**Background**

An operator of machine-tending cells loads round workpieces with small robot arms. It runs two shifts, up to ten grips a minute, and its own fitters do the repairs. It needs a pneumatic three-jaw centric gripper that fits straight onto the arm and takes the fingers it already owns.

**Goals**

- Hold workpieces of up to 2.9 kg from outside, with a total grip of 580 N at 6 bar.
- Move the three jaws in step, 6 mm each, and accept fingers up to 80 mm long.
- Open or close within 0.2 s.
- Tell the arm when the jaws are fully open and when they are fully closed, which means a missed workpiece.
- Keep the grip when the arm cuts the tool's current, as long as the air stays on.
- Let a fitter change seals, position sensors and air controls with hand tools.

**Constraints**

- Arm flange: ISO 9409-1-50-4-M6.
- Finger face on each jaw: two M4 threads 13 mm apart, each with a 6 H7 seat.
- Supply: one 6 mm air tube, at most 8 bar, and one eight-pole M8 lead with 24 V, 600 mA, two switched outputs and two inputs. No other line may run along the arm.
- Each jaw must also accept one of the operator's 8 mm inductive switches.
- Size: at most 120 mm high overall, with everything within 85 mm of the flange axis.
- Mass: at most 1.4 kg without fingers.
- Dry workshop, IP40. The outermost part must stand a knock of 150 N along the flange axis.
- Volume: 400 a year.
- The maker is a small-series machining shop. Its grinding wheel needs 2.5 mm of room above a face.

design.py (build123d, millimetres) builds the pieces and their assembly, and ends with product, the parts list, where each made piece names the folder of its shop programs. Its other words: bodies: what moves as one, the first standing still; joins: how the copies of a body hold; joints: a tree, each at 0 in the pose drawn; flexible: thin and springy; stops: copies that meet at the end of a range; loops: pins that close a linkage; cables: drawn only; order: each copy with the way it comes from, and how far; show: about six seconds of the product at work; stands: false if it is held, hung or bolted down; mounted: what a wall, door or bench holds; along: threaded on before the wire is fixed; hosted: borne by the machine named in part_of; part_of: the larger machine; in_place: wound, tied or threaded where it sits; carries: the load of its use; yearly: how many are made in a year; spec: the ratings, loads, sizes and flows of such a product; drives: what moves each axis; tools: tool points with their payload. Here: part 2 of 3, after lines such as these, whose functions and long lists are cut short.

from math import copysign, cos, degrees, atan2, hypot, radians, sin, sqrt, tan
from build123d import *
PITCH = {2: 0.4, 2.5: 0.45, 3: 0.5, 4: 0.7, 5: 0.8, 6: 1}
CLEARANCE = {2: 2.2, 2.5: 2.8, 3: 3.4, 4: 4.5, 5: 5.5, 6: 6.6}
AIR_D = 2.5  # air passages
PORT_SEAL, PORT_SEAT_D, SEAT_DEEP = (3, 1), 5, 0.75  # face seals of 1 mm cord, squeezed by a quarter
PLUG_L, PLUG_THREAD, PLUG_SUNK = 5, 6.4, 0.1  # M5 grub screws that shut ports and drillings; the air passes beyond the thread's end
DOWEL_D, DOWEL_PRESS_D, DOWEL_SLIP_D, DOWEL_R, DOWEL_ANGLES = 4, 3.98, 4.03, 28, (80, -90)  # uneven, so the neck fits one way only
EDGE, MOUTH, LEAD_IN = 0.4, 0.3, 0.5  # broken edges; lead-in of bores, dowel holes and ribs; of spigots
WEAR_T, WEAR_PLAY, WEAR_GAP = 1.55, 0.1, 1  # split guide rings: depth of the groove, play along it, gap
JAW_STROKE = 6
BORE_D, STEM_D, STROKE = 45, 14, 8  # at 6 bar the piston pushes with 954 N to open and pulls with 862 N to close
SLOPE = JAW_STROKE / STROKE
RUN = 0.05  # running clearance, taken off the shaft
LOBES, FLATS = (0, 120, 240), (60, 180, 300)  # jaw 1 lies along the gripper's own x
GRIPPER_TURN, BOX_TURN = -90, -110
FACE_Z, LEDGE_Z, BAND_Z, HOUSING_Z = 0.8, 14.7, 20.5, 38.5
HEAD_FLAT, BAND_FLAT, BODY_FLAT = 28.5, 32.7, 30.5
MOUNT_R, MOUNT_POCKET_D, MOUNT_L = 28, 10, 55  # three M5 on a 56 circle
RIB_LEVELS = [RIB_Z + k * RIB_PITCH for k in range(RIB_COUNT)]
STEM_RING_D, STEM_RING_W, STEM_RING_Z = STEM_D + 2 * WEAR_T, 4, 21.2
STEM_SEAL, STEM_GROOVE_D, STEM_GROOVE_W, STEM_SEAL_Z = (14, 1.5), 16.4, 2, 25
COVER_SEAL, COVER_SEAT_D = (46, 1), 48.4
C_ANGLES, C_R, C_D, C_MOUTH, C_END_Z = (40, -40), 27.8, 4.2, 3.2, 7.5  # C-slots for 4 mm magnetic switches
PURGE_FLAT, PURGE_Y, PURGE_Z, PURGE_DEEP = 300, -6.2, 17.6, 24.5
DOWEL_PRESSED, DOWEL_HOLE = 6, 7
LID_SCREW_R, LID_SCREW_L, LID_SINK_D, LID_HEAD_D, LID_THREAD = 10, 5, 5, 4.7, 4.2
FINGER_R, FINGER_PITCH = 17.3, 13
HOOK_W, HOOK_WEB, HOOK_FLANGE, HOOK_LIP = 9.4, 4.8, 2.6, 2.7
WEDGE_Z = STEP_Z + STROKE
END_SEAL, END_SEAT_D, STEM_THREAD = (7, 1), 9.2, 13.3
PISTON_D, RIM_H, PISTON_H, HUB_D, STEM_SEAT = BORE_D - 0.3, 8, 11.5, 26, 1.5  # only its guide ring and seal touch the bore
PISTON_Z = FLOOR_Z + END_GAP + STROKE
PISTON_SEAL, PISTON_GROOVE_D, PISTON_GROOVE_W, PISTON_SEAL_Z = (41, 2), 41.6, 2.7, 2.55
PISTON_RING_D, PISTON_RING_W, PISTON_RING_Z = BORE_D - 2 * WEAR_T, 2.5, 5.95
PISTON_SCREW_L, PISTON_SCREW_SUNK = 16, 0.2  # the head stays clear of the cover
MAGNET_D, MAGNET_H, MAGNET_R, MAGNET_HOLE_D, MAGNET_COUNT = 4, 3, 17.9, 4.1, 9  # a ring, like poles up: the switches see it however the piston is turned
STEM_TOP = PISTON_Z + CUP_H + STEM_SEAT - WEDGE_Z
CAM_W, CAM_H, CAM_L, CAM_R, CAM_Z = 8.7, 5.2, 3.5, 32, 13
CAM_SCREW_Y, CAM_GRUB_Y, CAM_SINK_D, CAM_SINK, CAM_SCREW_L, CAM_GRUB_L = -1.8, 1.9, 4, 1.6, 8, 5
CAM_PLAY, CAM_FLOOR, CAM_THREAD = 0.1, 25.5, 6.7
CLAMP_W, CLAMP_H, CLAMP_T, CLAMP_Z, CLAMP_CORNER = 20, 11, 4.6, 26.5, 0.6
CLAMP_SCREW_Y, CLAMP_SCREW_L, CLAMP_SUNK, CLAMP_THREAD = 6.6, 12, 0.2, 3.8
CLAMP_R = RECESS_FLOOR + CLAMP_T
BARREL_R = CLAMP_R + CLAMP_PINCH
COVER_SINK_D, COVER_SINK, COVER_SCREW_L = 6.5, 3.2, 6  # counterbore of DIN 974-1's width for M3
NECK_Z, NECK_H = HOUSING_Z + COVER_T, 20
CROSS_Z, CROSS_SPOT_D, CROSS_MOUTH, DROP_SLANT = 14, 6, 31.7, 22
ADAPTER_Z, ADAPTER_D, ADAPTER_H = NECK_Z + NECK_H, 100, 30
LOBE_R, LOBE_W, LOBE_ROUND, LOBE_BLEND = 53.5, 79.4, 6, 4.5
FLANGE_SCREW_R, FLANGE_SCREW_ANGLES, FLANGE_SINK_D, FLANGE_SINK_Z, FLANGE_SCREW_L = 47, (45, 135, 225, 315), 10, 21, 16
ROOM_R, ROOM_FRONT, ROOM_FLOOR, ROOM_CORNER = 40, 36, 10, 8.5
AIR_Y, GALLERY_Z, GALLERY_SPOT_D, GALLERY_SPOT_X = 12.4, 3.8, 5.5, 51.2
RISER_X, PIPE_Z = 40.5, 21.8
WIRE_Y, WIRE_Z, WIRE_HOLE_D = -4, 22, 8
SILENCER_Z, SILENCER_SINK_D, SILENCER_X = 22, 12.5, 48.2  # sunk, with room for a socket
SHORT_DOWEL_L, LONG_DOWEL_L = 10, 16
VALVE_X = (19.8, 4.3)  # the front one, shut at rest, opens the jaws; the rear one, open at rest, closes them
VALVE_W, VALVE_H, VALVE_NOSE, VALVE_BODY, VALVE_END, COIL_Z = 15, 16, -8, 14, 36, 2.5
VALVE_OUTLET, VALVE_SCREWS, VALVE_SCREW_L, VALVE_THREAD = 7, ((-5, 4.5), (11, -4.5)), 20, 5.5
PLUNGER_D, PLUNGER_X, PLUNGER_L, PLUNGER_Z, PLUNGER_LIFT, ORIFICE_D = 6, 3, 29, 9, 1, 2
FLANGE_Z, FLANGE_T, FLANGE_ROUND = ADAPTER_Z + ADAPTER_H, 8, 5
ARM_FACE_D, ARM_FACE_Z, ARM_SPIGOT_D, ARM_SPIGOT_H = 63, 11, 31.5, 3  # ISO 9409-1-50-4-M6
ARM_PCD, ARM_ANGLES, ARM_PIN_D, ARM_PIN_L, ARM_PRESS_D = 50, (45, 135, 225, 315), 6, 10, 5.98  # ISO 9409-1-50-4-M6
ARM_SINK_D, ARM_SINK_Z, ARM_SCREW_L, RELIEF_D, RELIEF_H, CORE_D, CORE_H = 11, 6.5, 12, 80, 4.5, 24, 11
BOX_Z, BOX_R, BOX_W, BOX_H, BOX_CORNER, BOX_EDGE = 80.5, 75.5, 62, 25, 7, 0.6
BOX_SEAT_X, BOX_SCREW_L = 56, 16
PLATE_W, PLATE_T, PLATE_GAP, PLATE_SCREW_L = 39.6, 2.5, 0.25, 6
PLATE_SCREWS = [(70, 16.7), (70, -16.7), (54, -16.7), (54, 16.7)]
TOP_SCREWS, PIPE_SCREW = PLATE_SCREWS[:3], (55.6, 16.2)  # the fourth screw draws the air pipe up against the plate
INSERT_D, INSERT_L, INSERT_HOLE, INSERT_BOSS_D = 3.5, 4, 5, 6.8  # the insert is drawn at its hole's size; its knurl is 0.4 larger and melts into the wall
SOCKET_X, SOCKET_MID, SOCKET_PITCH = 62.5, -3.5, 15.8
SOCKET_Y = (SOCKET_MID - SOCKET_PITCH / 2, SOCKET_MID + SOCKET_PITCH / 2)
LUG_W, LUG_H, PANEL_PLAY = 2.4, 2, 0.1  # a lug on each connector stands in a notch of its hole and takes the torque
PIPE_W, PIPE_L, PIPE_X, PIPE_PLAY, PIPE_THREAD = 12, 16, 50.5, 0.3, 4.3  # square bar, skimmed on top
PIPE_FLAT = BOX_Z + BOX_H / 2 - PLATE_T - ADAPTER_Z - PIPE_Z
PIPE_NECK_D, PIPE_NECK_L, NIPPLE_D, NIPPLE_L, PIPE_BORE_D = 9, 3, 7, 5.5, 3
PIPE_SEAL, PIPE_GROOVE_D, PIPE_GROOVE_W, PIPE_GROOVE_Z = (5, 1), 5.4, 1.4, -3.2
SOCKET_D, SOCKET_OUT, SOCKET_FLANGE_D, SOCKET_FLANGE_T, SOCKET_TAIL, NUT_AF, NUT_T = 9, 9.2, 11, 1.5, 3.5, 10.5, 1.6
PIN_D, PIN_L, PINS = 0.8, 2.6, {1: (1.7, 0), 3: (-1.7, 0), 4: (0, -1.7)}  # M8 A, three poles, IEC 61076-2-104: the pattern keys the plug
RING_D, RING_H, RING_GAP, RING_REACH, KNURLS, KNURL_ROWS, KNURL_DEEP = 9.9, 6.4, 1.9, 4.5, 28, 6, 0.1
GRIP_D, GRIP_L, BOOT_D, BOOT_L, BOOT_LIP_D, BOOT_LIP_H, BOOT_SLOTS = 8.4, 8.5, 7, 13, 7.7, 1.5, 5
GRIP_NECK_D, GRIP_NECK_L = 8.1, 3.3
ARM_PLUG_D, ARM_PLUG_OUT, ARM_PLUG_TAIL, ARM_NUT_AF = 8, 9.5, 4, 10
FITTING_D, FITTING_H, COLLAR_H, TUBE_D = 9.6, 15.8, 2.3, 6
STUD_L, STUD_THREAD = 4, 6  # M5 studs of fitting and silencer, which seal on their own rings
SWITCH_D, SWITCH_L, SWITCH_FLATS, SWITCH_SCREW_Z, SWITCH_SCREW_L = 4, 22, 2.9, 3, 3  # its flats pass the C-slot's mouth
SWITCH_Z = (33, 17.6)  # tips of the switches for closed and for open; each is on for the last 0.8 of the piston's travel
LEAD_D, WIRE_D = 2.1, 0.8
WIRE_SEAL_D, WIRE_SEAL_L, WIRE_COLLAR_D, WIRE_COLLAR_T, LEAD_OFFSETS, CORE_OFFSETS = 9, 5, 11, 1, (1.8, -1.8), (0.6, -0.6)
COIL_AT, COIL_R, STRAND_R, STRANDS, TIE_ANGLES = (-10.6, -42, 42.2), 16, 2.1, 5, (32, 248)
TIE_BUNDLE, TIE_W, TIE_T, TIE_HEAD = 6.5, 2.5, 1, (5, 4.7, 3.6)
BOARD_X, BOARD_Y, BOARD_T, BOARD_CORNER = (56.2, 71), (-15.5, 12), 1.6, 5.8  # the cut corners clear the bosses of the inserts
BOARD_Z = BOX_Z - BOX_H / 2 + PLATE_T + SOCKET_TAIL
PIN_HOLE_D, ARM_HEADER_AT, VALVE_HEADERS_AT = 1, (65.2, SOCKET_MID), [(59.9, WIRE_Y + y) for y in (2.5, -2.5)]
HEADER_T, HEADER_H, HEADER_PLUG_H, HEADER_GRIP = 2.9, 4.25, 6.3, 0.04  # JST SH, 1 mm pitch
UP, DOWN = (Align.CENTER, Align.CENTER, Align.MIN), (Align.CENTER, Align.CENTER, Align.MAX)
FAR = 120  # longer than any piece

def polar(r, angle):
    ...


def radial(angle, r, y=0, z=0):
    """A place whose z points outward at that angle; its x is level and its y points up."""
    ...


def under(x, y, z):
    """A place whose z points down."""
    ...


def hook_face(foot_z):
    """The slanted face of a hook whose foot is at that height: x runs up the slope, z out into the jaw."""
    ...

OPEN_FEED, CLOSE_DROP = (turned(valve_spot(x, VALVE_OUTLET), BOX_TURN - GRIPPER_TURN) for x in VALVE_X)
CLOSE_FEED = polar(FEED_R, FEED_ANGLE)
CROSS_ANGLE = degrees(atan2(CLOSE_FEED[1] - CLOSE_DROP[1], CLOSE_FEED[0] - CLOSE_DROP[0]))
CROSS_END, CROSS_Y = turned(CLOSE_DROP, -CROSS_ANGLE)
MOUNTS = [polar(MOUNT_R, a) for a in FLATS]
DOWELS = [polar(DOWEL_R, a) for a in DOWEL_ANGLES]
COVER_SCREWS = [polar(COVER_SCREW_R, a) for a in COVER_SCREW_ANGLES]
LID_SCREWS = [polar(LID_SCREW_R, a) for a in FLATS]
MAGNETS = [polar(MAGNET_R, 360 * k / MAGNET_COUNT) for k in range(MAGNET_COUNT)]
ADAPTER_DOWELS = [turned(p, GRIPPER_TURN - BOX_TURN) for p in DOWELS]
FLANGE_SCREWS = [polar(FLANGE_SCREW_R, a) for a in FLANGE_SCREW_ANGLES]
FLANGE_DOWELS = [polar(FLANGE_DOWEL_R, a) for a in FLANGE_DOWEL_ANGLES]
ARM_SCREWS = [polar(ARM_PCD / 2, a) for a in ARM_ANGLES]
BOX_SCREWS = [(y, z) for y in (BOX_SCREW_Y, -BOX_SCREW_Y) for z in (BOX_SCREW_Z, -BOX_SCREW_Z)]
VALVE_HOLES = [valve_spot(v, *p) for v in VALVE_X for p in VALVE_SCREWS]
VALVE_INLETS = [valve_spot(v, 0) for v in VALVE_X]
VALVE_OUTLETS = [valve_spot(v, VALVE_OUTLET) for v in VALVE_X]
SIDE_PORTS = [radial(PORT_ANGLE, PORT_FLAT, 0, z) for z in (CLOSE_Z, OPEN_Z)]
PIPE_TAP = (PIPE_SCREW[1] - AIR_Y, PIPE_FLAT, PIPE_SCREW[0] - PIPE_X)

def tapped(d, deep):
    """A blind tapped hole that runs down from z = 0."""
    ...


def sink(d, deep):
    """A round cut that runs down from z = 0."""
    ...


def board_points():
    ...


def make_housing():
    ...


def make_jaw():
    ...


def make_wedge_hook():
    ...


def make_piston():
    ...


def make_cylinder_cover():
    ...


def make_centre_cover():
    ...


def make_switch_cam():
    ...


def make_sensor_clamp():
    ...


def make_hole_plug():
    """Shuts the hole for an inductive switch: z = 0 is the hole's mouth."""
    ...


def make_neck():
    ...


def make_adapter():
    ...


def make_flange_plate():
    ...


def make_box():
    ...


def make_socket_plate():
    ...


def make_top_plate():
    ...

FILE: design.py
def make_air_pipe():
    with BuildPart() as pipe:
        with BuildSketch(Plane.XY.offset(PIPE_NECK_L)):  # its top bears on the top plate and is the seat of the fitting
            with Locations((0, PIPE_FLAT)):
                Rectangle(PIPE_W, PIPE_W / 2 + PIPE_FLAT, align=(Align.CENTER, Align.MAX))
        extrude(amount=PIPE_L - PIPE_NECK_L)
        Cylinder(PIPE_NECK_D / 2, PIPE_NECK_L, align=UP)
        Cylinder((NIPPLE_D - RUN) / 2, NIPPLE_L, align=DOWN)
        chamfer(pipe.edges().sort_by(Axis.Z)[0], EDGE)
        with BuildSketch(Plane.XY.offset(PIPE_GROOVE_Z)):
            Circle(NIPPLE_D / 2)
            Circle(PIPE_GROOVE_D / 2, mode=Mode.SUBTRACT)
        extrude(amount=PIPE_GROOVE_W / 2, both=True, mode=Mode.SUBTRACT)
        with Locations(under(0, 0, -NIPPLE_L)):
            add(sink(PIPE_BORE_D, NIPPLE_L + SOCKET_X - PIPE_X), mode=Mode.SUBTRACT)
        with Locations(Location((0, PIPE_FLAT, SOCKET_X - PIPE_X), (-90, 0, 0))):
            add(tapped(5, STUD_THREAD), mode=Mode.SUBTRACT)
        with Locations(Location(PIPE_TAP, (-90, 0, 0))):
            add(tapped(2.5, PIPE_THREAD), mode=Mode.SUBTRACT)
    return pipe.part


def make_board():
    with BuildPart() as board:
        with BuildSketch():
            Polygon(*board_points(), align=None)
            with Locations(*[(SOCKET_X + u, y + v) for y in SOCKET_Y for u, v in PINS.values()]):
                Circle(PIN_HOLE_D / 2, mode=Mode.SUBTRACT)
        extrude(amount=BOARD_T)
    return board.part


# ================================================================ bought parts
HEADS = {2: (3.8, 1.5), 2.5: (4.5, 2), 3: (5.5, 2.5), 4: (7, 3), 5: (8.5, 4), 6: (10, 5)}  # ISO 4762: head, key
SMALL_KEYS = {2: 0.9, 2.5: 1.5, 5: 2.5, 6: 4}
PAN_D, PAN_H, LOBE_DRIVE_D = 5, 2, 2.4  # ISO 14583 M2.5, T8


def hexagon(across_flats):
    with BuildSketch() as shape:
        RegularPolygon(across_flats / 2, 6, major_radius=False)
    return shape.sketch


def six_lobes():
    with BuildSketch() as drive:
        Circle(LOBE_DRIVE_D / 2)
        with PolarLocations(0.54 * LOBE_DRIVE_D, 6):
            Circle(0.18 * LOBE_DRIVE_D, mode=Mode.SUBTRACT)
    return drive.sketch


def shank(d, length):
    with BuildPart() as body:
        Cylinder(d / 2, length, align=DOWN)
        chamfer(body.edges().sort_by(Axis.Z)[0], 0.12 * d)
    return body.part


def make_cap_screw(d, length):
    head, key = HEADS[d]
    with BuildPart() as screw:
        Cylinder(head / 2, d, align=UP)
        chamfer(screw.edges().sort_by(Axis.Z)[-1], 0.09 * d)
        add(shank(d, length))
        extrude(Pos(0, 0, d) * hexagon(key), -0.55 * d, mode=Mode.SUBTRACT)
    return screw.part


def make_countersunk_screw(d, length, head, drive, rim=None):
    with BuildPart() as screw:
        Cone(d / 2, head / 2, (head - d) / 2, align=DOWN)
        if rim:
            Cylinder(rim / 2, length, align=DOWN, mode=Mode.INTERSECT)
        add(shank(d, length))
        extrude(drive, -0.4 * d, mode=Mode.SUBTRACT)
    return screw.part


def make_pan_screw(d, length):
    with BuildPart() as screw:
        Cylinder(PAN_D / 2, PAN_H, align=UP)
        fillet(screw.edges().sort_by(Axis.Z)[-1], 0.55 * PAN_H)
        add(shank(d, length))
        extrude(Pos(0, 0, PAN_H) * six_lobes(), -0.55 * PAN_H, mode=Mode.SUBTRACT)
    return screw.part


def make_grub_screw(d, length):
    with BuildPart() as screw:
        add(shank(d, length))
        extrude(hexagon(SMALL_KEYS[d]), -0.39 * min(length, 2 * d), mode=Mode.SUBTRACT)
    return screw.part


def make_dowel(d, length):
    with BuildPart() as pin:
        Cylinder(d / 2, length, align=UP)
        chamfer(pin.edges().filter_by(GeomType.CIRCLE), 0.1 * d)
    return pin.part


def make_o_ring(bore, cord):
    with BuildPart() as ring:
        Torus((bore + cord) / 2, cord / 2)
    return ring.part


def make_guide_ring(inner, outer, groove):
    with BuildPart() as ring:
        with BuildSketch():
            Circle(outer / 2)
            Circle(inner / 2, mode=Mode.SUBTRACT)
            Rectangle(outer, WEAR_GAP, align=(Align.MIN, Align.CENTER), mode=Mode.SUBTRACT)
        extrude(amount=(groove - WEAR_PLAY) / 2, both=True)
    return ring.part


def make_magnet():
    with BuildPart() as magnet:
        Cylinder(MAGNET_D / 2, MAGNET_H, align=UP)
        chamfer(magnet.edges().filter_by(GeomType.CIRCLE), 0.15)
    return magnet.part


def make_insert():
    with BuildPart() as insert:
        Cylinder(INSERT_D / 2, INSERT_L, align=DOWN)
        Hole(2.5 / 2)
    return insert.part


def make_valve():
    with BuildPart() as valve:
        with Locations((VALVE_NOSE, 0, 0)):
            Box(VALVE_BODY - VALVE_NOSE, VALVE_W, VALVE_H, align=(Align.MIN, Align.CENTER, Align.MIN))
        fillet(valve.edges().filter_by(Axis.Z), 1)
        with BuildSketch(Plane(radial(0, VALVE_BODY, 0, COIL_Z))):  # the coil
            RectangleRounded(VALVE_W - 2, VALVE_H - COIL_Z, 3, align=(Align.CENTER, Align.MIN))
        extrude(amount=VALVE_END - VALVE_BODY)
        with Locations(*VALVE_SCREWS):
            Hole(CLEARANCE[2.5] / 2)
        with Locations((0, 0), (VALVE_OUTLET, 0)):
            Cylinder(AIR_D / 2, PLUNGER_Z + AIR_D / 2, align=UP, mode=Mode.SUBTRACT)
        with Locations(radial(0, 0, 0, PLUNGER_Z)):  # supply seat at one end of the plunger's room, exhaust seat at the other
            Cylinder(ORIFICE_D / 2, VALVE_END, align=UP, mode=Mode.SUBTRACT)
            with Locations((0, 0, PLUNGER_X)):
                Cylinder(PLUNGER_D / 2, PLUNGER_L + PLUNGER_LIFT, align=UP, mode=Mode.SUBTRACT)
    return valve.part


def make_plunger():
    with BuildPart() as plunger:
        with BuildSketch(Plane(radial(0, PLUNGER_X, 0, PLUNGER_Z))):
            Circle(PLUNGER_D / 2 - RUN)
            with PolarLocations(PLUNGER_D / 2, 4):  # flutes for the air
                Circle(PLUNGER_D / 4, mode=Mode.SUBTRACT)
        extrude(amount=PLUNGER_L)
    return plunger.part


def make_silencer():
    with BuildPart() as silencer:
        extrude(hexagon(8), 3)
        add(shank(5, STUD_L))
        with Locations((0, 0, 3)):
            Cone(3.5, 3, 2, align=UP)  # the porous cap
            add(sink(AIR_D, STUD_L + 3), mode=Mode.SUBTRACT)
    return silencer.part


def make_wire_seal():
    """Keeps the exhaust out of the box: z = 0 is the wall of the valve room."""
    with BuildPart() as seal:
        Cylinder(WIRE_SEAL_D / 2, WIRE_SEAL_L, align=UP)
        chamfer(seal.edges().sort_by(Axis.Z)[-1], 2 * EDGE)
        Cylinder(WIRE_COLLAR_D / 2, WIRE_COLLAR_T, align=DOWN)
        with Locations(*[(lead + side, 0) for lead in LEAD_OFFSETS for side in CORE_OFFSETS]):
            Hole(WIRE_D / 2)
    return seal.part


def make_fitting():
    with BuildPart() as fitting:
        Cylinder(FITTING_D / 2, FITTING_H, align=UP)
        chamfer(fitting.edges().filter_by(GeomType.CIRCLE), EDGE)
        add(shank(5, STUD_L))
        Hole(AIR_D / 2)
        with Locations((0, 0, FITTING_H)):
            add(sink(TUBE_D + 0.2, FITTING_H - 3), mode=Mode.SUBTRACT)
            add(sink(TUBE_D + 1.6, 2 * COLLAR_H), mode=Mode.SUBTRACT)
        with Locations((0, 0, FITTING_H - COLLAR_H)):
            add(sink(TUBE_D + 2.4, COLLAR_H), mode=Mode.SUBTRACT)  # room for the collar's barb
    return fitting.part


def make_fitting_collar():
    with BuildPart() as collar:
        with Locations((0, 0, FITTING_H + EDGE)):
            Cylinder(FITTING_D / 2, COLLAR_H - EDGE, align=UP)
            fillet(collar.edges().sort_by(Axis.Z)[-1], 0.8)
            Cylinder(TUBE_D / 2 + 0.8, COLLAR_H + EDGE, align=DOWN)
        with Locations((0, 0, FITTING_H - COLLAR_H)):
            Cone(TUBE_D / 2 + 0.7, TUBE_D / 2 + 1.1, COLLAR_H / 2, align=DOWN)
        with Locations((0, 0, FITTING_H + COLLAR_H)):
            Hole(TUBE_D / 2 + 0.1)
    return collar.part


def lug(d):
    """Plan of a connector's lug, which reaches to the rim of its flange."""
    with BuildSketch() as plan:
        Circle(d / 2)
        Rectangle(d, LUG_W, align=(Align.MAX, Align.CENTER), mode=Mode.INTERSECT)
    return plan.sketch


def make_socket():
    """M8 socket for a board: z = 0 is the plate's inner face, the plug comes from below."""
    with BuildPart() as socket:
        Cylinder(SOCKET_D / 2, SOCKET_OUT, align=DOWN)
        chamfer(socket.edges().sort_by(Axis.Z)[0], EDGE)
        Cylinder(SOCKET_FLANGE_D / 2, SOCKET_FLANGE_T, align=UP)
        extrude(lug(SOCKET_FLANGE_D), -LUG_H)
        Cylinder(SOCKET_D / 2 - 1, SOCKET_TAIL, align=UP)
        with BuildSketch(Plane.XY.offset(-SOCKET_OUT)):
            Circle(8 / 2)  # M8 x 1
            Circle(2.7, mode=Mode.SUBTRACT)
        extrude(amount=RING_REACH + 1.5, mode=Mode.SUBTRACT)
        with Locations(*PINS.values()):
            Cylinder(PIN_D / 2, SOCKET_TAIL + PIN_L, align=UP)
        with Locations(*[under(*p, -SOCKET_OUT) for p in PINS.values()]):
            add(sink(1.1, RING_REACH), mode=Mode.SUBTRACT)
    return socket.part


def make_panel_nut(d, across_flats):
    with BuildPart() as nut:
        extrude(hexagon(across_flats), NUT_T)
        Cylinder(0.55 * across_flats, NUT_T, align=UP, mode=Mode.INTERSECT)
        Hole(d / 2)
    return nut.part


def make_plug_ring():
    """Knurled M8 ring: z = 0 is the socket's mouth."""
    row, r = RING_H / KNURL_ROWS, RING_D / 2
    with BuildPart() as ring:
        with BuildSketch(Plane.XZ):
            Polygon((0, -RING_GAP), *[(r - KNURL_DEEP * (1 - k % 2), -RING_GAP - k * row / 2) for k in range(2 * KNURL_ROWS + 1)], (0, -RING_GAP - RING_H), align=None)
        revolve(axis=Axis.Z)
        with BuildSketch():
            Polygon(*[polar(r + KNURL_DEEP * (0.2 - 1.1 * (k % 2)), k * 180 / KNURLS) for k in range(2 * KNURLS)], align=None)
        extrude(amount=-FAR, mode=Mode.INTERSECT)
        with Locations((0, 0, -RING_GAP)):
            Cylinder(8 / 2, RING_GAP + RING_REACH, align=UP)  # M8 x 1
        Hole(3.3)
    return ring.part


def make_sensor_plug():
    """Moulded body with its slotted boot: z = 0 is the socket's mouth."""
    top = -RING_GAP - RING_H
    boot, lip = top - GRIP_L, top - GRIP_L - BOOT_L
    with BuildPart() as plug:
        with BuildSketch(Plane.XZ):
            Polygon((0, 0), (2.8, 0), (2.8, RING_REACH), (3.3, RING_REACH), (3.3, top), (GRIP_NECK_D / 2 - EDGE, top), (GRIP_NECK_D / 2, top - EDGE),
                    (GRIP_NECK_D / 2, top - GRIP_NECK_L), (GRIP_D / 2, top - GRIP_NECK_L), (GRIP_D / 2, boot), (GRIP_NECK_D / 2, boot),
                    (BOOT_D / 2, lip), (BOOT_LIP_D / 2, lip - EDGE), (BOOT_LIP_D / 2, lip - BOOT_LIP_H + EDGE), (BOOT_LIP_D / 2 - EDGE, lip - BOOT_LIP_H), (0, lip - BOOT_LIP_H), align=None)
        revolve(axis=Axis.Z)
        for k in range(BOOT_SLOTS):
            with BuildSketch(Plane.XY.offset(lip + 0.5 + 2.1 * k)):
                Circle(GRIP_D)
                Circle(BOOT_D / 2 - 1.3 + 0.35 * k, mode=Mode.SUBTRACT)
                with PolarLocations(0, 2, angular_range=180):
                    Rectangle(3 * GRIP_D, 1.3, mode=Mode.SUBTRACT)
            extrude(amount=1.1, mode=Mode.SUBTRACT)
        with Locations(*PINS.values()):
            Cylinder(0.5, RING_REACH - 1, align=UP)
        with Locations(under(0, 0, lip - BOOT_LIP_H)):
            add(sink(LEAD_D + 0.1, 2), mode=Mode.SUBTRACT)
    return plug.part


def make_arm_connector():
    """M8 panel plug with eight pins: z = 0 is the plate's inner face."""
    with BuildPart() as plug:
        Cylinder(ARM_PLUG_D / 2, ARM_PLUG_OUT, align=UP)
        chamfer(plug.edges().sort_by(Axis.Z)[-1], EDGE)
        Cylinder(ARM_NUT_AF / 2, SOCKET_FLANGE_T, align=DOWN)
        extrude(lug(ARM_NUT_AF), LUG_H)
        Cylinder(ARM_PLUG_D / 2 - 1, ARM_PLUG_TAIL, align=DOWN)
        with BuildSketch(Plane.XY.offset(ARM_PLUG_OUT)):
            Circle(2.8)
            with Locations((2.8, 0)):
                Rectangle(0.8, 0.8, mode=Mode.SUBTRACT)  # the key
            with Locations((0, 0), *[polar(1.65, 22.5 + 45 * k) for k in range(7)]):
                Circle(0.3, mode=Mode.SUBTRACT)
        extrude(amount=-RING_REACH, mode=Mode.SUBTRACT)
    return plug.part


def make_magnetic_switch():
    with BuildPart() as switch:
        with BuildSketch():
            Circle(SWITCH_D / 2)
            Rectangle(SWITCH_FLATS, SWITCH_D, mode=Mode.INTERSECT)
        extrude(amount=SWITCH_L)
        with Locations(radial(0, 0, 0, SWITCH_SCREW_Z)):
            Cylinder(2 / 2, FAR, mode=Mode.SUBTRACT)  # M2
    return switch.part


def make_header(poles):
    with BuildPart() as header:
        Box(HEADER_T, poles + 2, HEADER_H, align=UP)
        with Locations((0.2, 0, 1.2)):  # off centre, which keys the plug
            Box(HEADER_T - 1.2, poles + 1, HEADER_H, align=UP, mode=Mode.SUBTRACT)
    return header.part


def make_header_plug(poles):
    with BuildPart() as plug:
        with Locations((0.2, 0, 1.2)):
            Box(HEADER_T - 1.2, poles + 1 + HEADER_GRIP, HEADER_H - 1.2, align=UP)
        with Locations((0, 0, HEADER_H)):
            Box(HEADER_T, poles + 2, HEADER_PLUG_H - HEADER_H, align=UP)
    return plug.part


def make_cable_tie():
    r = TIE_BUNDLE / 2
    with BuildPart() as tie:
        with BuildSketch():
            Circle(r + TIE_T)
            Circle(r, mode=Mode.SUBTRACT)
        extrude(amount=TIE_W / 2, both=True)
        with Locations(radial(0, r + TIE_T / 2)):
            Box(*TIE_HEAD, align=UP)
            with Locations((0, 0, TIE_T)):
                Box(2 * TIE_T, TIE_W + 0.4, TIE_HEAD[2], align=UP, mode=Mode.SUBTRACT)  # slot for the tail
    return tie.part


# ================================================================ where the pieces stand
GRIPPER, ADAPTER = Rot(0, 0, GRIPPER_TURN), Rot(0, 0, BOX_TURN)
JAWS = [GRIPPER * Rot(0, 0, a) for a in LOBES]
BOX_LOW, BOX_HIGH = BOX_Z - BOX_H / 2, BOX_Z + BOX_H / 2
MOUTH_Z = BOX_LOW + PLATE_T - SOCKET_OUT
VALVE_Z = ADAPTER_Z + ROOM_FLOOR
VALVES = [ADAPTER * Pos(x, AIR_Y, VALVE_Z) * Rot(0, 0, -90) for x in VALVE_X]
FITTING = ADAPTER * Pos(SOCKET_X, AIR_Y, ADAPTER_Z + PIPE_Z + PIPE_FLAT)
PIPE = ADAPTER * radial(0, PIPE_X, AIR_Y, ADAPTER_Z + PIPE_Z)
SWITCH_R = C_R + sqrt(C_D**2 - C_MOUTH**2) / 2 - sqrt(SWITCH_D**2 - C_MOUTH**2) / 2  # pushed out against the slot's lips
SWITCH_SCREW_R = C_R - sqrt(C_D**2 - (0.76 * 2) ** 2) / 2 + SWITCH_SCREW_L  # its point bears on the slot's floor
SWITCHES = [GRIPPER * Rot(0, 0, a) * Pos(SWITCH_R, 0, z) for a, z in zip(C_ANGLES, SWITCH_Z)]
HEADERS = [ADAPTER * Pos(*p, BOARD_Z + BOARD_T) for p in (ARM_HEADER_AT, *VALVE_HEADERS_AT)]
TIES = [Pos(*COIL_AT) * Rot(90, 0, 0) * Rot(0, 0, a) * Pos(COIL_R, 0, 0) * Rot(90, 0, 0) * Rot(0, 0, turn) for a, turn in zip(TIE_ANGLES, (-115, 75))]


def at(place, x=0, y=0, z=0):
    return list((place * Pos(x, y, z)).position)


def way(place, x=0, y=0, z=0):
    return list((place * Pos(x, y, z)).position - place.position)


def via(place, point, direction):
    return ["frame", at(place, *point), way(place, *direction)]


def coil(start, end):
    """Points of a lead in the coil, from one angle to another; the strands lie round each other."""
    def point(a):
        twist = radians(2 * a / STRANDS - 20)
        x, z = polar(COIL_R + STRAND_R * cos(twist), a)
        return Vector(COIL_AT) + Vector(x, -STRAND_R * sin(twist), z)
    steps = round((end - start) / 45)
    return [["frame", list(point(a)), list((point(a + 1) - point(a - 1)).normalized())] for a in (start + (end - start) * k / steps for k in range(steps + 1))]


WORLD = Location()
PLUG_END = MOUTH_Z - RING_GAP - RING_H - GRIP_L - BOOT_L - BOOT_LIP_H
WIRE_LEVEL = ADAPTER_Z + WIRE_Z
LEADS = [
    [via(ADAPTER, (SOCKET_X, SOCKET_Y[0], PLUG_END), (0, 0, -1)), via(WORLD, (-26, -51, 23.6), (0.75, 0.65, 0.05)), *coil(972, 1832),
     via(WORLD, (10, -43.5, 61.3), (0.75, 0.6, 0.15)), via(WORLD, (17, -29, 61.5), (0.25, 0.95, -0.1)), via(SWITCHES[0], (0, 0, SWITCH_L), (0, 0, -1))],
    [via(ADAPTER, (SOCKET_X, SOCKET_Y[1], PLUG_END), (0, 0, -1)), via(WORLD, (-20, -53, 23.3), (0, 1, 0.1)), *coil(252, 810),
     via(WORLD, (-18.5, -30, 57), (-0.1, 1, -0.3)), via(SWITCHES[1], (0, 0, SWITCH_L + 8), (0, 0, -1)), via(SWITCHES[1], (0, 0, SWITCH_L), (0, 0, -1))],
]
VALVE_ROUTES = (  # x, y, lift and heading; each lead has a loop of 50, which is drawn out to plug it in below the box
    [(29, -12, 0, 270), (28.5, -21, -2, 250), (19, -31, -7, 205), (3, -36.5, -8, 180), (-3, -31.5, -7.5, 90), (3, -27, -6, 0), (14, -29, -3, 0)],
    [(31.5, -13, 1, 270), (29.5, -22.5, 2, 240), (17, -32.5, 3, 200), (0, -37, 3, 180), (-15, -33, 2, 150), (-17.5, -28, 1, 75), (-11, -25.5, 0.5, 340), (-1, -29, 0, 0)])


def core(k, side):
    """One core of a valve's lead: up from its plug, through the wire seal and round to the coil, beside its twin."""
    y, pin = WIRE_Y + LEAD_OFFSETS[k], -copysign(0.5, side)
    route = [*[(x, y, 0, 180) for x in (LOBE_R + 1.5, ROOM_FRONT + WIRE_SEAL_L, ROOM_FRONT - WIRE_COLLAR_T)], *VALVE_ROUTES[k], (VALVE_X[k], AIR_Y - VALVE_END, 0, 90)]
    return [via(HEADERS[1 + k], (0, pin, HEADER_PLUG_H), (0, 0, 1)), *[via(ADAPTER * Pos(x, y, WIRE_LEVEL + lift) * Rot(0, 0, heading), (0, side, 0), (1, 0, 0)) for x, y, lift, heading in route]]


VALVE_WIRES = [core(k, side) for k in (0, 1) for side in CORE_OFFSETS]
ARM_LOOP = (  # points and directions; 70 long, so that the plug reaches the board below the box
    ((SOCKET_X, -7, 83), (0, -1, 0)), ((62, -11.5, 82), (0, -1, -0.3)), ((65.5, -14.5, 80.5), (1, 0.15, -0.2)), ((70, -8, 79.5), (0.2, 1, 0)), ((70.5, 0, 80), (0, 1, 0.1)), ((70.5, 4, 84), (0, 0, 1)),
    ((70.5, 0, 88), (0, -1, 0)), ((71, -8, 87.5), (0, -1, -0.1)), ((68, -11, 86.5), (-1, 0, -0.2)), ((65.2, -7, 85.3), (0, 1, -0.1)))
ARM_WIRES = [via(ADAPTER, (SOCKET_X, SOCKET_MID, BOX_HIGH - PLATE_T - ARM_PLUG_TAIL), (0, 0, -1)), *[via(ADAPTER, *point) for point in ARM_LOOP], via(HEADERS[0], (0, 0, HEADER_PLUG_H), (0, 0, -1))]


def copies(name, *numbers):
    """Names of copies: the first n, or those from one number to another."""
    return [f"{name}-{k}" for k in range(numbers[0] if len(numbers) > 1 else 1, numbers[-1] + 1)]


def put(names, direction, travel, **more):
    return {"put": [names] if isinstance(names, str) else names, "from": direction, "travel": travel, **more}


def thread(male, d, pitch, start, end):
    return {"male": male, "d": d, "pitch": pitch, "from": start, "to": end}


def o_ring(size):
    return {"bought": f"ORING {size[0]}x{size[1]}", "material": "rubber NBR", "finish": "black rubber"}


def guide_ring(inner, outer, groove, grams):
    return {"bought": f"split guide ring {inner:g} x {outer:g} for a {groove:g} mm groove, fabric composite with PTFE, 100 MPa", "material": "phenolic laminate", "finish": "grey plastic", "grams": grams, "flexible": True}


ABOVE, BELOW, FRONT = [0, 0, 1], [0, 0, -1], way(ADAPTER, 1)
OUT = [way(jaw, 1) for jaw in JAWS]
outward = lambda angle: way(GRIPPER * Rot(0, 0, angle), 1)
GOLD, PALE_GOLD, BLACK = "#b9b486 anodised aluminium", "#aba880 anodised aluminium", "#39414f anodised aluminium"
VALVE = "miniature solenoid valve 3/2, closed at rest, flange ports, 15 mm, 100 l/min, 24 V DC 2.9 W, 8 bar"
GRIP_VALVE = VALVE.replace("closed at rest", "open at rest")
SOCKET = "circular socket M8 A, 3 poles, for a board, rear mount with lug, 60 V 3 A"
ARM_PLUG = "circular panel plug M8 A, 8 pins, rear mount with lug, with leads, 30 V 1.5 A"
SENSOR_PLUG = "moulded cable plug M8 A, 3 pins, straight, on the lead of the magnetic switch"
PUSH_IN = "push-in pneumatic fitting M5, 6 mm tube, straight, round with inner hexagon, 10 bar"

if __name__ == "__main__":
    jaw, cam, clamp, hole_plug = make_jaw(), make_switch_cam(), make_sensor_clamp(), make_hole_plug()
    socket, socket_nut, ring, sensor_plug = make_socket(), make_panel_nut(SOCKET_D, NUT_AF), make_plug_ring(), make_sensor_plug()
    switch, tie = make_magnetic_switch(), make_cable_tie()
    valve_header, valve_lead_plug = make_header(2), make_header_plug(2)
    port_seal, plug, insert, magnet = make_o_ring(*PORT_SEAL), make_grub_screw(5, PLUG_L), make_insert(), make_magnet()
    long_dowel, short_dowel = make_dowel(DOWEL_D, LONG_DOWEL_L), make_dowel(DOWEL_D, SHORT_DOWEL_L)
    cam_screw, cam_grub, switch_screw = make_cap_screw(2, CAM_SCREW_L), make_grub_screw(2, CAM_GRUB_L), make_grub_screw(2, SWITCH_SCREW_L)
    cover_screw, mount_screw, valve_screw = make_cap_screw(3, COVER_SCREW_L), make_cap_screw(5, MOUNT_L), make_cap_screw(2.5, VALVE_SCREW_L)
    flange_screw, box_screw, arm_screw = make_cap_screw(5, FLANGE_SCREW_L), make_cap_screw(4, BOX_SCREW_L), make_cap_screw(6, ARM_SCREW_L)
    lid_screw, plate_screw = make_countersunk_screw(2.5, LID_SCREW_L, LID_SINK_D, six_lobes(), LID_HEAD_D), make_pan_screw(2.5, PLATE_SCREW_L)
    clamp_screw = make_countersunk_screw(2.5, CLAMP_SCREW_L, 2.24 * 2.5, hexagon(SMALL_KEYS[2.5]))
    piston_screw = make_countersunk_screw(6, PISTON_SCREW_L, 2.24 * 6, hexagon(SMALL_KEYS[6]))
    sunk = SEAT_DEEP / 2
    assembly = Compound(children=[
        GRIPPER * make_housing(),  # Housing-1
        *[place * jaw for place in JAWS],  # Jaw
        *[place * radial(0, CAM_R, 0, CAM_Z) * cam for place in JAWS],  # Switch cam
        *[place * radial(0, CAM_R - CAM_SINK, CAM_SCREW_Y, CAM_Z) * cam_screw for place in JAWS],  # Cam screw
        *[place * radial(0, CAM_FLOOR + CAM_GRUB_L, CAM_GRUB_Y, CAM_Z) * cam_grub for place in JAWS],  # Cam setting screw
        GRIPPER * Pos(0, 0, WEDGE_Z) * make_wedge_hook(),  # Wedge hook-1
        GRIPPER * Pos(0, 0, PISTON_Z) * make_piston(),  # Piston-1
        Pos(0, 0, PISTON_Z + PISTON_H - PISTON_SCREW_SUNK) * piston_screw,  # Piston screw-1
        *[GRIPPER * Pos(*p, PISTON_Z) * magnet for p in MAGNETS],  # Magnet
        Pos(0, 0, PISTON_Z + PISTON_SEAL_Z) * make_o_ring(*PISTON_SEAL),  # Piston seal-1
        Pos(0, 0, PISTON_Z + PISTON_RING_Z) * make_guide_ring(PISTON_RING_D, BORE_D - RUN, PISTON_RING_W),  # Piston guide ring-1
        Pos(0, 0, STEM_RING_Z) * make_guide_ring(STEM_D, STEM_RING_D, STEM_RING_W),  # Stem guide ring-1
        Pos(0, 0, STEM_SEAL_Z) * make_o_ring(*STEM_SEAL),  # Stem seal-1
        Pos(0, 0, WEDGE_Z + STEM_TOP - sunk) * make_o_ring(*END_SEAL),  # Stem end seal-1
        Pos(0, 0, HOUSING_Z - sunk) * make_o_ring(*COVER_SEAL),  # Cover seal-1
        GRIPPER * Pos(0, 0, HOUSING_Z) * make_cylinder_cover(),  # Cylinder cover-1
        *[GRIPPER * Pos(*p, NECK_Z - COVER_SINK) * cover_screw for p in COVER_SCREWS],  # Cover screw
        *[GRIPPER * Pos(*p, HOUSING_Z - DOWEL_PRESSED) * long_dowel for p in DOWELS],  # Gripper dowel
        GRIPPER * Pos(0, 0, FACE_Z) * make_centre_cover(),  # Centre cover-1
        *[GRIPPER * under(*p, FACE_Z) * lid_screw for p in LID_SCREWS],  # Centre cover screw
        *[place * radial(0, CLAMP_R, 0, CLAMP_Z) * Rot(0, turn, 0) * clamp for turn in (180, 0) for place in JAWS],  # Sensor clamp
        *[place * radial(0, CLAMP_R + CLAMP_T - CLAMP_SUNK, y, CLAMP_Z) * clamp_screw for place in JAWS for y in (CLAMP_SCREW_Y, -CLAMP_SCREW_Y)],  # Clamp screw
        *[place * Pos(BARREL_R, 0, BAND_Z) * hole_plug for place in JAWS],  # Hole plug
        *[GRIPPER * port * Pos(0, 0, -PLUG_SUNK) * plug for port in SIDE_PORTS],  # Port plug
        GRIPPER * radial(PURGE_FLAT, BAND_FLAT - PLUG_SUNK, PURGE_Y, PURGE_Z) * plug,  # Port plug-3
        GRIPPER * radial(CROSS_ANGLE, CROSS_MOUTH, CROSS_Y, NECK_Z + CROSS_Z) * plug,  # Port plug-4
        ADAPTER * radial(0, GALLERY_SPOT_X, AIR_Y, ADAPTER_Z + GALLERY_Z) * plug,  # Port plug-5
        ADAPTER * Pos(RISER_X, AIR_Y, FLANGE_Z - PLUG_SUNK) * plug,  # Port plug-6
        GRIPPER * Pos(*CLOSE_FEED, HOUSING_Z - sunk) * port_seal,  # Port seal-1
        *[GRIPPER * Pos(*p, NECK_Z - sunk) * port_seal for p in (OPEN_FEED, CLOSE_FEED)],  # Port seal
        *[GRIPPER * Pos(*p, ADAPTER_Z - sunk) * port_seal for p in (OPEN_FEED, CLOSE_DROP)],  # Port seal
        *[ADAPTER * Pos(*p, VALVE_Z - sunk) * port_seal for p in VALVE_INLETS + VALVE_OUTLETS],  # Port seal

        GRIPPER * Pos(0, 0, NECK_Z) * make_neck(),  # Neck-1
        ADAPTER * Pos(0, 0, ADAPTER_Z) * make_adapter(),  # Adapter-1
        *[GRIPPER * under(*p, LEDGE_Z) * mount_screw for p in MOUNTS],  # Mounting screw
        *[ADAPTER * under(*p, ADAPTER_Z + DOWEL_PRESSED) * short_dowel for p in ADAPTER_DOWELS],  # Adapter dowel
        *[ADAPTER * Pos(*p, FLANGE_Z - DOWEL_PRESSED) * short_dowel for p in FLANGE_DOWELS],  # Adapter dowel
        VALVES[0] * make_valve(),  # Valve-1
        VALVES[0] * make_plunger(),  # Valve plunger-1
        VALVES[1] * make_valve(),  # Grip valve-1
        VALVES[1] * Pos(PLUNGER_LIFT, 0, 0) * make_plunger(),  # Grip valve plunger-1
        *[ADAPTER * Pos(*p, VALVE_Z + VALVE_H) * valve_screw for p in VALVE_HOLES],  # Valve screw
        ADAPTER * radial(180, SILENCER_X, 0, ADAPTER_Z + SILENCER_Z) * make_silencer(),  # Silencer-1
        ADAPTER * radial(0, ROOM_FRONT, WIRE_Y, WIRE_LEVEL) * make_wire_seal(),  # Wire seal-1
        ADAPTER * Pos(0, 0, FLANGE_Z) * make_flange_plate(),  # Flange plate-1
        *[ADAPTER * under(*p, ADAPTER_Z + FLANGE_SINK_Z) * flange_screw for p in FLANGE_SCREWS],  # Flange screw
        *[ADAPTER * under(*p, FLANGE_Z + ARM_SINK_Z) * arm_screw for p in ARM_SCREWS],  # Arm screw
        ADAPTER * Pos(ARM_PCD / 2, 0, FLANGE_Z + ARM_FACE_Z - DOWEL_PRESSED) * make_dowel(ARM_PIN_D, ARM_PIN_L),  # Arm pin-1
        ADAPTER * Pos(0, 0, BOX_Z) * make_box(),  # Box-1
        *[ADAPTER * radial(0, BOX_SEAT_X, y, BOX_Z + z) * box_screw for y, z in BOX_SCREWS],  # Box screw
        ADAPTER * Pos(0, 0, BOX_LOW) * make_socket_plate(),  # Socket plate-1
        ADAPTER * Pos(0, 0, BOX_HIGH - PLATE_T) * make_top_plate(),  # Top plate-1
        *[ADAPTER * under(*p, BOX_LOW + PLATE_T) * insert for p in PLATE_SCREWS],  # Insert
        *[ADAPTER * Pos(*p, BOX_HIGH - PLATE_T) * insert for p in TOP_SCREWS],  # Insert
        *[ADAPTER * under(*p, BOX_LOW) * plate_screw for p in PLATE_SCREWS],  # Plate screw
        *[ADAPTER * Pos(*p, BOX_HIGH) * plate_screw for p in (*TOP_SCREWS, PIPE_SCREW)],  # Plate screw
        PIPE * make_air_pipe(),  # Air pipe-1
        PIPE * Pos(0, 0, PIPE_GROOVE_Z) * make_o_ring(*PIPE_SEAL),  # Pipe seal-1
        FITTING * make_fitting(),  # Air fitting-1
        FITTING * make_fitting_collar(),  # Fitting collar-1
        ADAPTER * Pos(SOCKET_X, SOCKET_MID, BOX_HIGH - PLATE_T) * make_arm_connector(),  # Arm connector-1
        ADAPTER * Pos(SOCKET_X, SOCKET_MID, BOX_HIGH) * make_panel_nut(ARM_PLUG_D, ARM_NUT_AF),  # Arm connector nut-1
        *[ADAPTER * Pos(SOCKET_X, y, BOX_LOW + PLATE_T) * socket for y in SOCKET_Y],  # Sensor socket
        *[ADAPTER * under(SOCKET_X, y, BOX_LOW) * socket_nut for y in SOCKET_Y],  # Socket nut
        ADAPTER * Pos(0, 0, BOARD_Z) * make_board(),  # Board-1
        HEADERS[0] * make_header(6),  # Arm header-1
        HEADERS[0] * make_header_plug(6),  # Arm lead plug-1
        *[place * valve_header for place in HEADERS[1:]],  # Valve header
        *[place * valve_lead_plug for place in HEADERS[1:]],  # Valve lead plug
        *[ADAPTER * Pos(SOCKET_X, y, MOUTH_Z) * sensor_plug for y in SOCKET_Y],  # Sensor plug
        *[ADAPTER * Pos(SOCKET_X, y, MOUTH_Z) * ring for y in SOCKET_Y],  # Plug ring
        *[place * switch for place in SWITCHES],  # Magnetic switch
        *[place * radial(0, SWITCH_SCREW_R - SWITCH_R, 0, SWITCH_SCREW_Z) * switch_screw for place in SWITCHES],  # Switch screw
        *[place * tie for place in TIES],  # Cable tie
    ])

product = {
    "name": "Pneumatic three-jaw centric gripper, size 64, with valve adapter",
    "yearly": 400,
    "pieces": {
        "Housing": {"folder": "housing", "material": "aluminium 7075-T6", "finish": GOLD},
        "Jaw": {"folder": "jaw", "material": "case-hardening steel 16MnCr5", "finish": "blackened steel"},
        "Wedge hook": {"folder": "wedge_hook", "material": "case-hardening steel 16MnCr5", "finish": "ground steel"},
        "Piston": {"folder": "piston", "material": "aluminium 6061-T6", "finish": "aluminium"},
        "Cylinder cover": {"folder": "cylinder_cover", "material": "aluminium 7075-T6", "finish": GOLD},
        "Centre cover": {"folder": "centre_cover", "material": "stainless steel 304", "finish": "stainless steel"},
        "Switch cam": {"folder": "switch_cam", "material": "free-cutting steel 11SMnPb30", "finish": "nickel"},
        "Sensor clamp": {"folder": "sensor_clamp", "material": "PA6-GF30", "finish": "#2b323d plastic"},
        "Hole plug": {"folder": "hole_plug", "material": "pom", "finish": "black plastic"},
        "Neck": {"folder": "neck", "material": "aluminium 6061-T6", "finish": PALE_GOLD},
        "Adapter": {"folder": "adapter", "material": "aluminium 6061-T6", "finish": PALE_GOLD},
        "Flange plate": {"folder": "flange_plate", "material": "aluminium 6061-T6", "finish": PALE_GOLD},
        "Box": {"folder": "box", "material": "PA12", "finish": "#2b2d3c plastic"},
        "Socket plate": {"folder": "socket_plate", "material": "aluminium 5052-H32", "finish": BLACK},
        "Top plate": {"folder": "top_plate", "material": "aluminium 5052-H32", "finish": BLACK},
        "Air pipe": {"folder": "air_pipe", "material": "aluminium 6061-T6", "finish": "aluminium"},
        "Board": {"folder": "board", "material": "FR4", "finish": "green plastic"},
        "Cam screw": {"bought": f"ISO4762 M2x{CAM_SCREW_L}", "finish": "zinc steel"},
        "Cam setting screw": {"bought": f"ISO4026 M2x{CAM_GRUB_L}", "finish": "blackened steel"},
        "Piston screw": {"bought": f"ISO10642 M6x{PISTON_SCREW_L}"},
        "Cover screw": {"bought": f"ISO4762 M3x{COVER_SCREW_L}"},
        "Clamp screw": {"bought": f"ISO10642 M2.5x{CLAMP_SCREW_L}", "finish": "zinc steel"},
        "Mounting screw": {"bought": f"ISO4762 M5x{MOUNT_L}", "finish": "zinc steel"},
        "Valve screw": {"bought": f"ISO4762 M2.5x{VALVE_SCREW_L}"},
        "Flange screw": {"bought": f"ISO4762 M5x{FLANGE_SCREW_L}", "finish": "zinc steel"},
        "Box screw": {"bought": f"ISO4762 M4x{BOX_SCREW_L}", "finish": "blackened steel"},
        "Arm screw": {"bought": f"ISO4762 M6x{ARM_SCREW_L}", "hosted": True},
        "Switch screw": {"bought": f"ISO4026 M2x{SWITCH_SCREW_L}"},
        "Port plug": {"bought": f"ISO4026 M5x{PLUG_L}"},
        "Centre cover screw": {"bought": "countersunk six-lobe screw ISO 14581 M2.5x5", "material": "stainless steel", "finish": "stainless steel", "grams": 0.25, "threads": [thread(True, 2.5, PITCH[2.5], [0, 0, -1.3], [0, 0, -LID_SCREW_L])]},
        "Plate screw": {"bought": "pan head six-lobe screw ISO 14583 M2.5x6", "material": "steel", "finish": "zinc steel", "grams": 0.45, "threads": [thread(True, 2.5, PITCH[2.5], [0, 0, 0], [0, 0, -PLATE_SCREW_L])]},
        "Insert": {"bought": f"INSERT M2.5x{INSERT_L}"},
        "Gripper dowel": {"bought": f"ISO2338 {DOWEL_D}x{LONG_DOWEL_L}"},
        "Adapter dowel": {"bought": f"ISO2338 {DOWEL_D}x{SHORT_DOWEL_L}"},
        "Arm pin": {"bought": f"ISO2338 {ARM_PIN_D}x{ARM_PIN_L}"},
        "Magnet": {"bought": f"MAGNET {MAGNET_D}x{MAGNET_H}"},
        "Piston guide ring": guide_ring(PISTON_RING_D, BORE_D, PISTON_RING_W, 0.6),
        "Stem guide ring": guide_ring(STEM_D, STEM_RING_D, STEM_RING_W, 0.4),
        "Piston seal": o_ring(PISTON_SEAL),
        "Stem seal": o_ring(STEM_SEAL),
        "Stem end seal": o_ring(END_SEAL),
        "Cover seal": o_ring(COVER_SEAL),
        "Port seal": o_ring(PORT_SEAL),
        "Pipe seal": o_ring(PIPE_SEAL),
        "Valve": {"bought": VALVE, "material": "PBT over copper and steel", "finish": "black plastic", "grams": 28},
        "Valve plunger": {"bought": VALVE, "material": "stainless steel", "finish": "stainless steel", "grams": 3},
        "Grip valve": {"bought": GRIP_VALVE, "material": "PBT over copper and steel", "finish": "black plastic", "grams": 28},
        "Grip valve plunger": {"bought": GRIP_VALVE, "material": "stainless steel", "finish": "stainless steel", "grams": 3},
        "Silencer": {"bought": "sintered bronze silencer M5", "material": "sintered bronze", "finish": "bronze", "grams": 2, "threads": [thread(True, 5, PITCH[5], [0, 0, 0], [0, 0, -STUD_L])]},
        "Wire seal": {"bought": "slit sealing insert with collar, four wires, for an 8 mm hole", "material": "rubber NBR", "finish": "black rubber", "grams": 0.5},
        "Air fitting": {"bought": PUSH_IN, "material": "brass", "finish": "nickel", "grams": 5, "threads": [thread(True, 5, PITCH[5], [0, 0, 0], [0, 0, -STUD_L])]},
        "Fitting collar": {"bought": PUSH_IN, "material": "pom", "finish": "#1f8fe8 plastic", "grams": 0.2},
        "Arm connector": {"bought": ARM_PLUG, "material": "brass, nickel plated", "finish": "nickel", "grams": 4, "threads": [thread(True, ARM_PLUG_D, 1, [0, 0, 0], [0, 0, ARM_PLUG_OUT])]},
        "Arm connector nut": {"bought": "panel nut M8 x 1, 10 across flats", "material": "brass, nickel plated", "finish": "nickel", "grams": 0.5, "threads": [thread(False, ARM_PLUG_D, 1, [0, 0, 0], [0, 0, NUT_T])]},
        "Sensor socket": {"bought": SOCKET, "material": "brass, nickel plated", "finish": "nickel", "grams": 3.5,
                          "threads": [thread(True, SOCKET_D, 0.5, [0, 0, 0], [0, 0, -SOCKET_OUT]), thread(False, 8, 1, [0, 0, -SOCKET_OUT], [0, 0, RING_REACH + 1.5 - SOCKET_OUT])]},
        "Socket nut": {"bought": "panel nut M9 x 0.5, 10.5 across flats", "material": "brass, nickel plated", "finish": "nickel", "grams": 0.4, "threads": [thread(False, SOCKET_D, 0.5, [0, 0, 0], [0, 0, NUT_T])]},
        "Sensor plug": {"bought": SENSOR_PLUG, "material": "PUR", "finish": "#23292f plastic", "grams": 2},
        "Plug ring": {"bought": SENSOR_PLUG, "material": "brass, nickel plated", "finish": "nickel", "grams": 2.5, "threads": [thread(True, 8, 1, [0, 0, RING_REACH], [0, 0, -RING_GAP])]},
        "Magnetic switch": {"bought": "magnetic switch for a 4 mm C-slot, drop-in, 2.8 mT, PNP, normally open, 24 V 10 mA, with 0.3 m lead", "material": "potted PA", "finish": "#2b323d plastic", "grams": 2,
                            "threads": [thread(False, 2, PITCH[2], [SWITCH_FLATS / 2, 0, SWITCH_SCREW_Z], [-SWITCH_FLATS / 2, 0, SWITCH_SCREW_Z])]},
        "Arm header": {"bought": "board header JST SH, 6 poles, upright, 50 V 1 A", "material": "PA", "finish": "white plastic", "grams": 0.1},
        "Arm lead plug": {"bought": "crimp housing JST SH, 6 poles, 50 V 1 A", "material": "PBT", "finish": "white plastic", "grams": 0.1},
        "Valve header": {"bought": "board header JST SH, 2 poles, upright, 50 V 1 A", "material": "PA", "finish": "white plastic", "grams": 0.05},
        "Valve lead plug": {"bought": "crimp housing JST SH, 2 poles, 50 V 1 A", "material": "PBT", "finish": "white plastic", "grams": 0.05},
        "Cable tie": {"bought": "cable tie 2.5 x 100, nylon, 80 N", "material": "pa66", "finish": "black plastic", "grams": 0.3, "flexible": True},
    },
    "bodies": {
        "frame": ["Housing-1"],
        "piston": ["Piston-1", "Wedge hook-1", "Piston screw-1", "Piston seal-1", "Piston guide ring-1", "Stem end seal-1", *copies("Magnet", MAGNET_COUNT)],
        **{f"jaw {k}": [f"Jaw-{k}", f"Switch cam-{k}", f"Cam screw-{k}", f"Cam setting screw-{k}"] for k in (1, 2, 3)},
        "opening plunger": ["Valve plunger-1"],
        "closing plunger": ["Grip valve plunger-1"],
    },
    "joins": [
        *[[name, "Piston-1", "glue"] for name in copies("Magnet", MAGNET_COUNT)],
        ["Piston screw-1", "Wedge hook-1", "glue"],  # screwed, with medium threadlocker
        *[[name, "Adapter-1", "glue"] for name in copies("Box screw", 4)],  # screwed, with weak threadlocker, since the box creeps under their heads
        *[[name, host, "glue"] for name, host in zip(copies("Port plug", 6), ["Housing-1"] * 3 + ["Neck-1"] + ["Adapter-1"] * 2)],  # screwed, with anaerobic thread sealant
        *[[name, "Housing-1", "press"] for name in (*copies("Gripper dowel", 2), *copies("Hole plug", 3))],
        *[[name, "Adapter-1", "press"] for name in copies("Adapter dowel", 4)],
        ["Arm pin-1", "Flange plate-1", "press"],
        ["Wire seal-1", "Adapter-1", "press"],
        *[[name, "Box-1", "press"] for name in copies("Insert", 7)],  # knurled and melted in
        *[[name, "Board-1", "solder"] for name in (*copies("Sensor socket", 2), "Arm header-1", *copies("Valve header", 2))],
        ["Arm lead plug-1", "Arm header-1", "press"],  # this plug and the next two are held by their contacts and a friction lock
        *[[f"Valve lead plug-{k}", f"Valve header-{k}", "press"] for k in (1, 2)],
    ],
    "joints": [
        {"name": "piston", "type": "slide", "on": "frame", "moves": "piston", "at": [0, 0, PISTON_Z], "axis": BELOW, "range": [0, STROKE]},
        *[{"name": f"jaw {k + 1}", "type": "slide", "on": "frame", "moves": f"jaw {k + 1}", "at": at(JAWS[k], FINGER_R + FINGER_PITCH / 2, 0, RIB_LEVELS[1]), "axis": OUT[k], "range": [0, JAW_STROKE]} for k in range(3)],
        *[{"name": f"{name} valve", "type": "slide", "on": "frame", "moves": f"{name} plunger", "at": at(place, VALVE_BODY, 0, PLUNGER_Z), "axis": way(place, pull), "range": [0, PLUNGER_LIFT]} for name, place, pull in zip(("opening", "closing"), VALVES, (1, -1))],
    ],
    "stops": [
        {"joint": "piston", "at": 0, "between": ["Piston-1", "Cylinder cover-1"]},
        {"joint": "piston", "at": STROKE, "between": ["Piston-1", "Housing-1"]},
    ],
    "loops": [{"between": [f"jaw {k + 1}", "piston"], "type": "slot", "at": at(JAWS[k] * hook_face(WEDGE_Z).location, HOOK_FLANGE, 0, -HOOK_FLANGE / 2), "axis": way(JAWS[k], 0, 1), "along": way(JAWS[k], SLOPE, 0, 1)} for k in range(3)],
    "drives": [{"joint": "piston", "by": ["Housing-1", "Piston-1"], "rated": 860, "peak": 1150, "speed": 270}],  # the ring side at 6 and at 8 bar
    "tools": [{"on": "Housing-1", "at": [0, 0, 0], "payload_kg": 2.9}],
    # Supply: 24 V, 600 mA from the arm's tool socket, through the arm connector and header J1 to the board's 0.5 A fuse.
    # Valves: 120 mA each, on J2 and J3, between 24 V and the arm's two sinking outputs, each with a suppression diode. Both on: open; both off: grip.
    # Magnetic switches: 10 mA each, on sockets X1 (closed) and X2 (open), to the arm's two inputs.
    # Stop: the arm's controller cuts the 24 V; the grip valve then feeds the closing room and the other vents, so the workpiece stays gripped.
    "cables": [
        *[{"d": LEAD_D, "finish": "#1c2129 plastic", "through": points} for points in LEADS],
        *[{"d": WIRE_D, "finish": "red plastic", "through": points} for points in VALVE_WIRES],
        {"d": WIRE_D, "finish": "grey plastic", "through": ARM_WIRES},
    ],
    "order": [
        {"put": ["Housing-1"]},
        put(["Stem guide ring-1", "Stem seal-1"], ABOVE, 25),  # bore, rings, seals, ribs and hooks are greased as they go in
        *[put(f"Jaw-{k + 1}", OUT[k], 40) for k in range(3)],
        # A nest holds the jaws 11.8 out. The stem enters its guide first; then the tapered hooks enter their T-slots and draw the jaws home.
        put("Wedge hook-1", BELOW, 40, aside={f"Jaw-{k + 1}": way(JAWS[k], 15) for k in range(3)}),
        put("Stem end seal-1", ABOVE, 15),
        {"group": "piston", "steps": [{"put": ["Piston-1"]}, put(copies("Magnet", MAGNET_COUNT), BELOW, 10), put("Piston seal-1", BELOW, 10), put("Piston guide ring-1", ABOVE, 10)]},
        put("@piston", ABOVE, 20),
        put("Piston screw-1", ABOVE, 25),
        put(["Cover seal-1", "Port seal-1", *copies("Gripper dowel", 2)], ABOVE, 15),
        put("Cylinder cover-1", ABOVE, 20),
        put(copies("Cover screw", 4), ABOVE, 15),
        put("Centre cover-1", BELOW, 10),
        put(copies("Centre cover screw", 3), BELOW, 10),
        put(copies("Hole plug", 3), ABOVE, 15),  # before the sensor clamps, which cover their lips
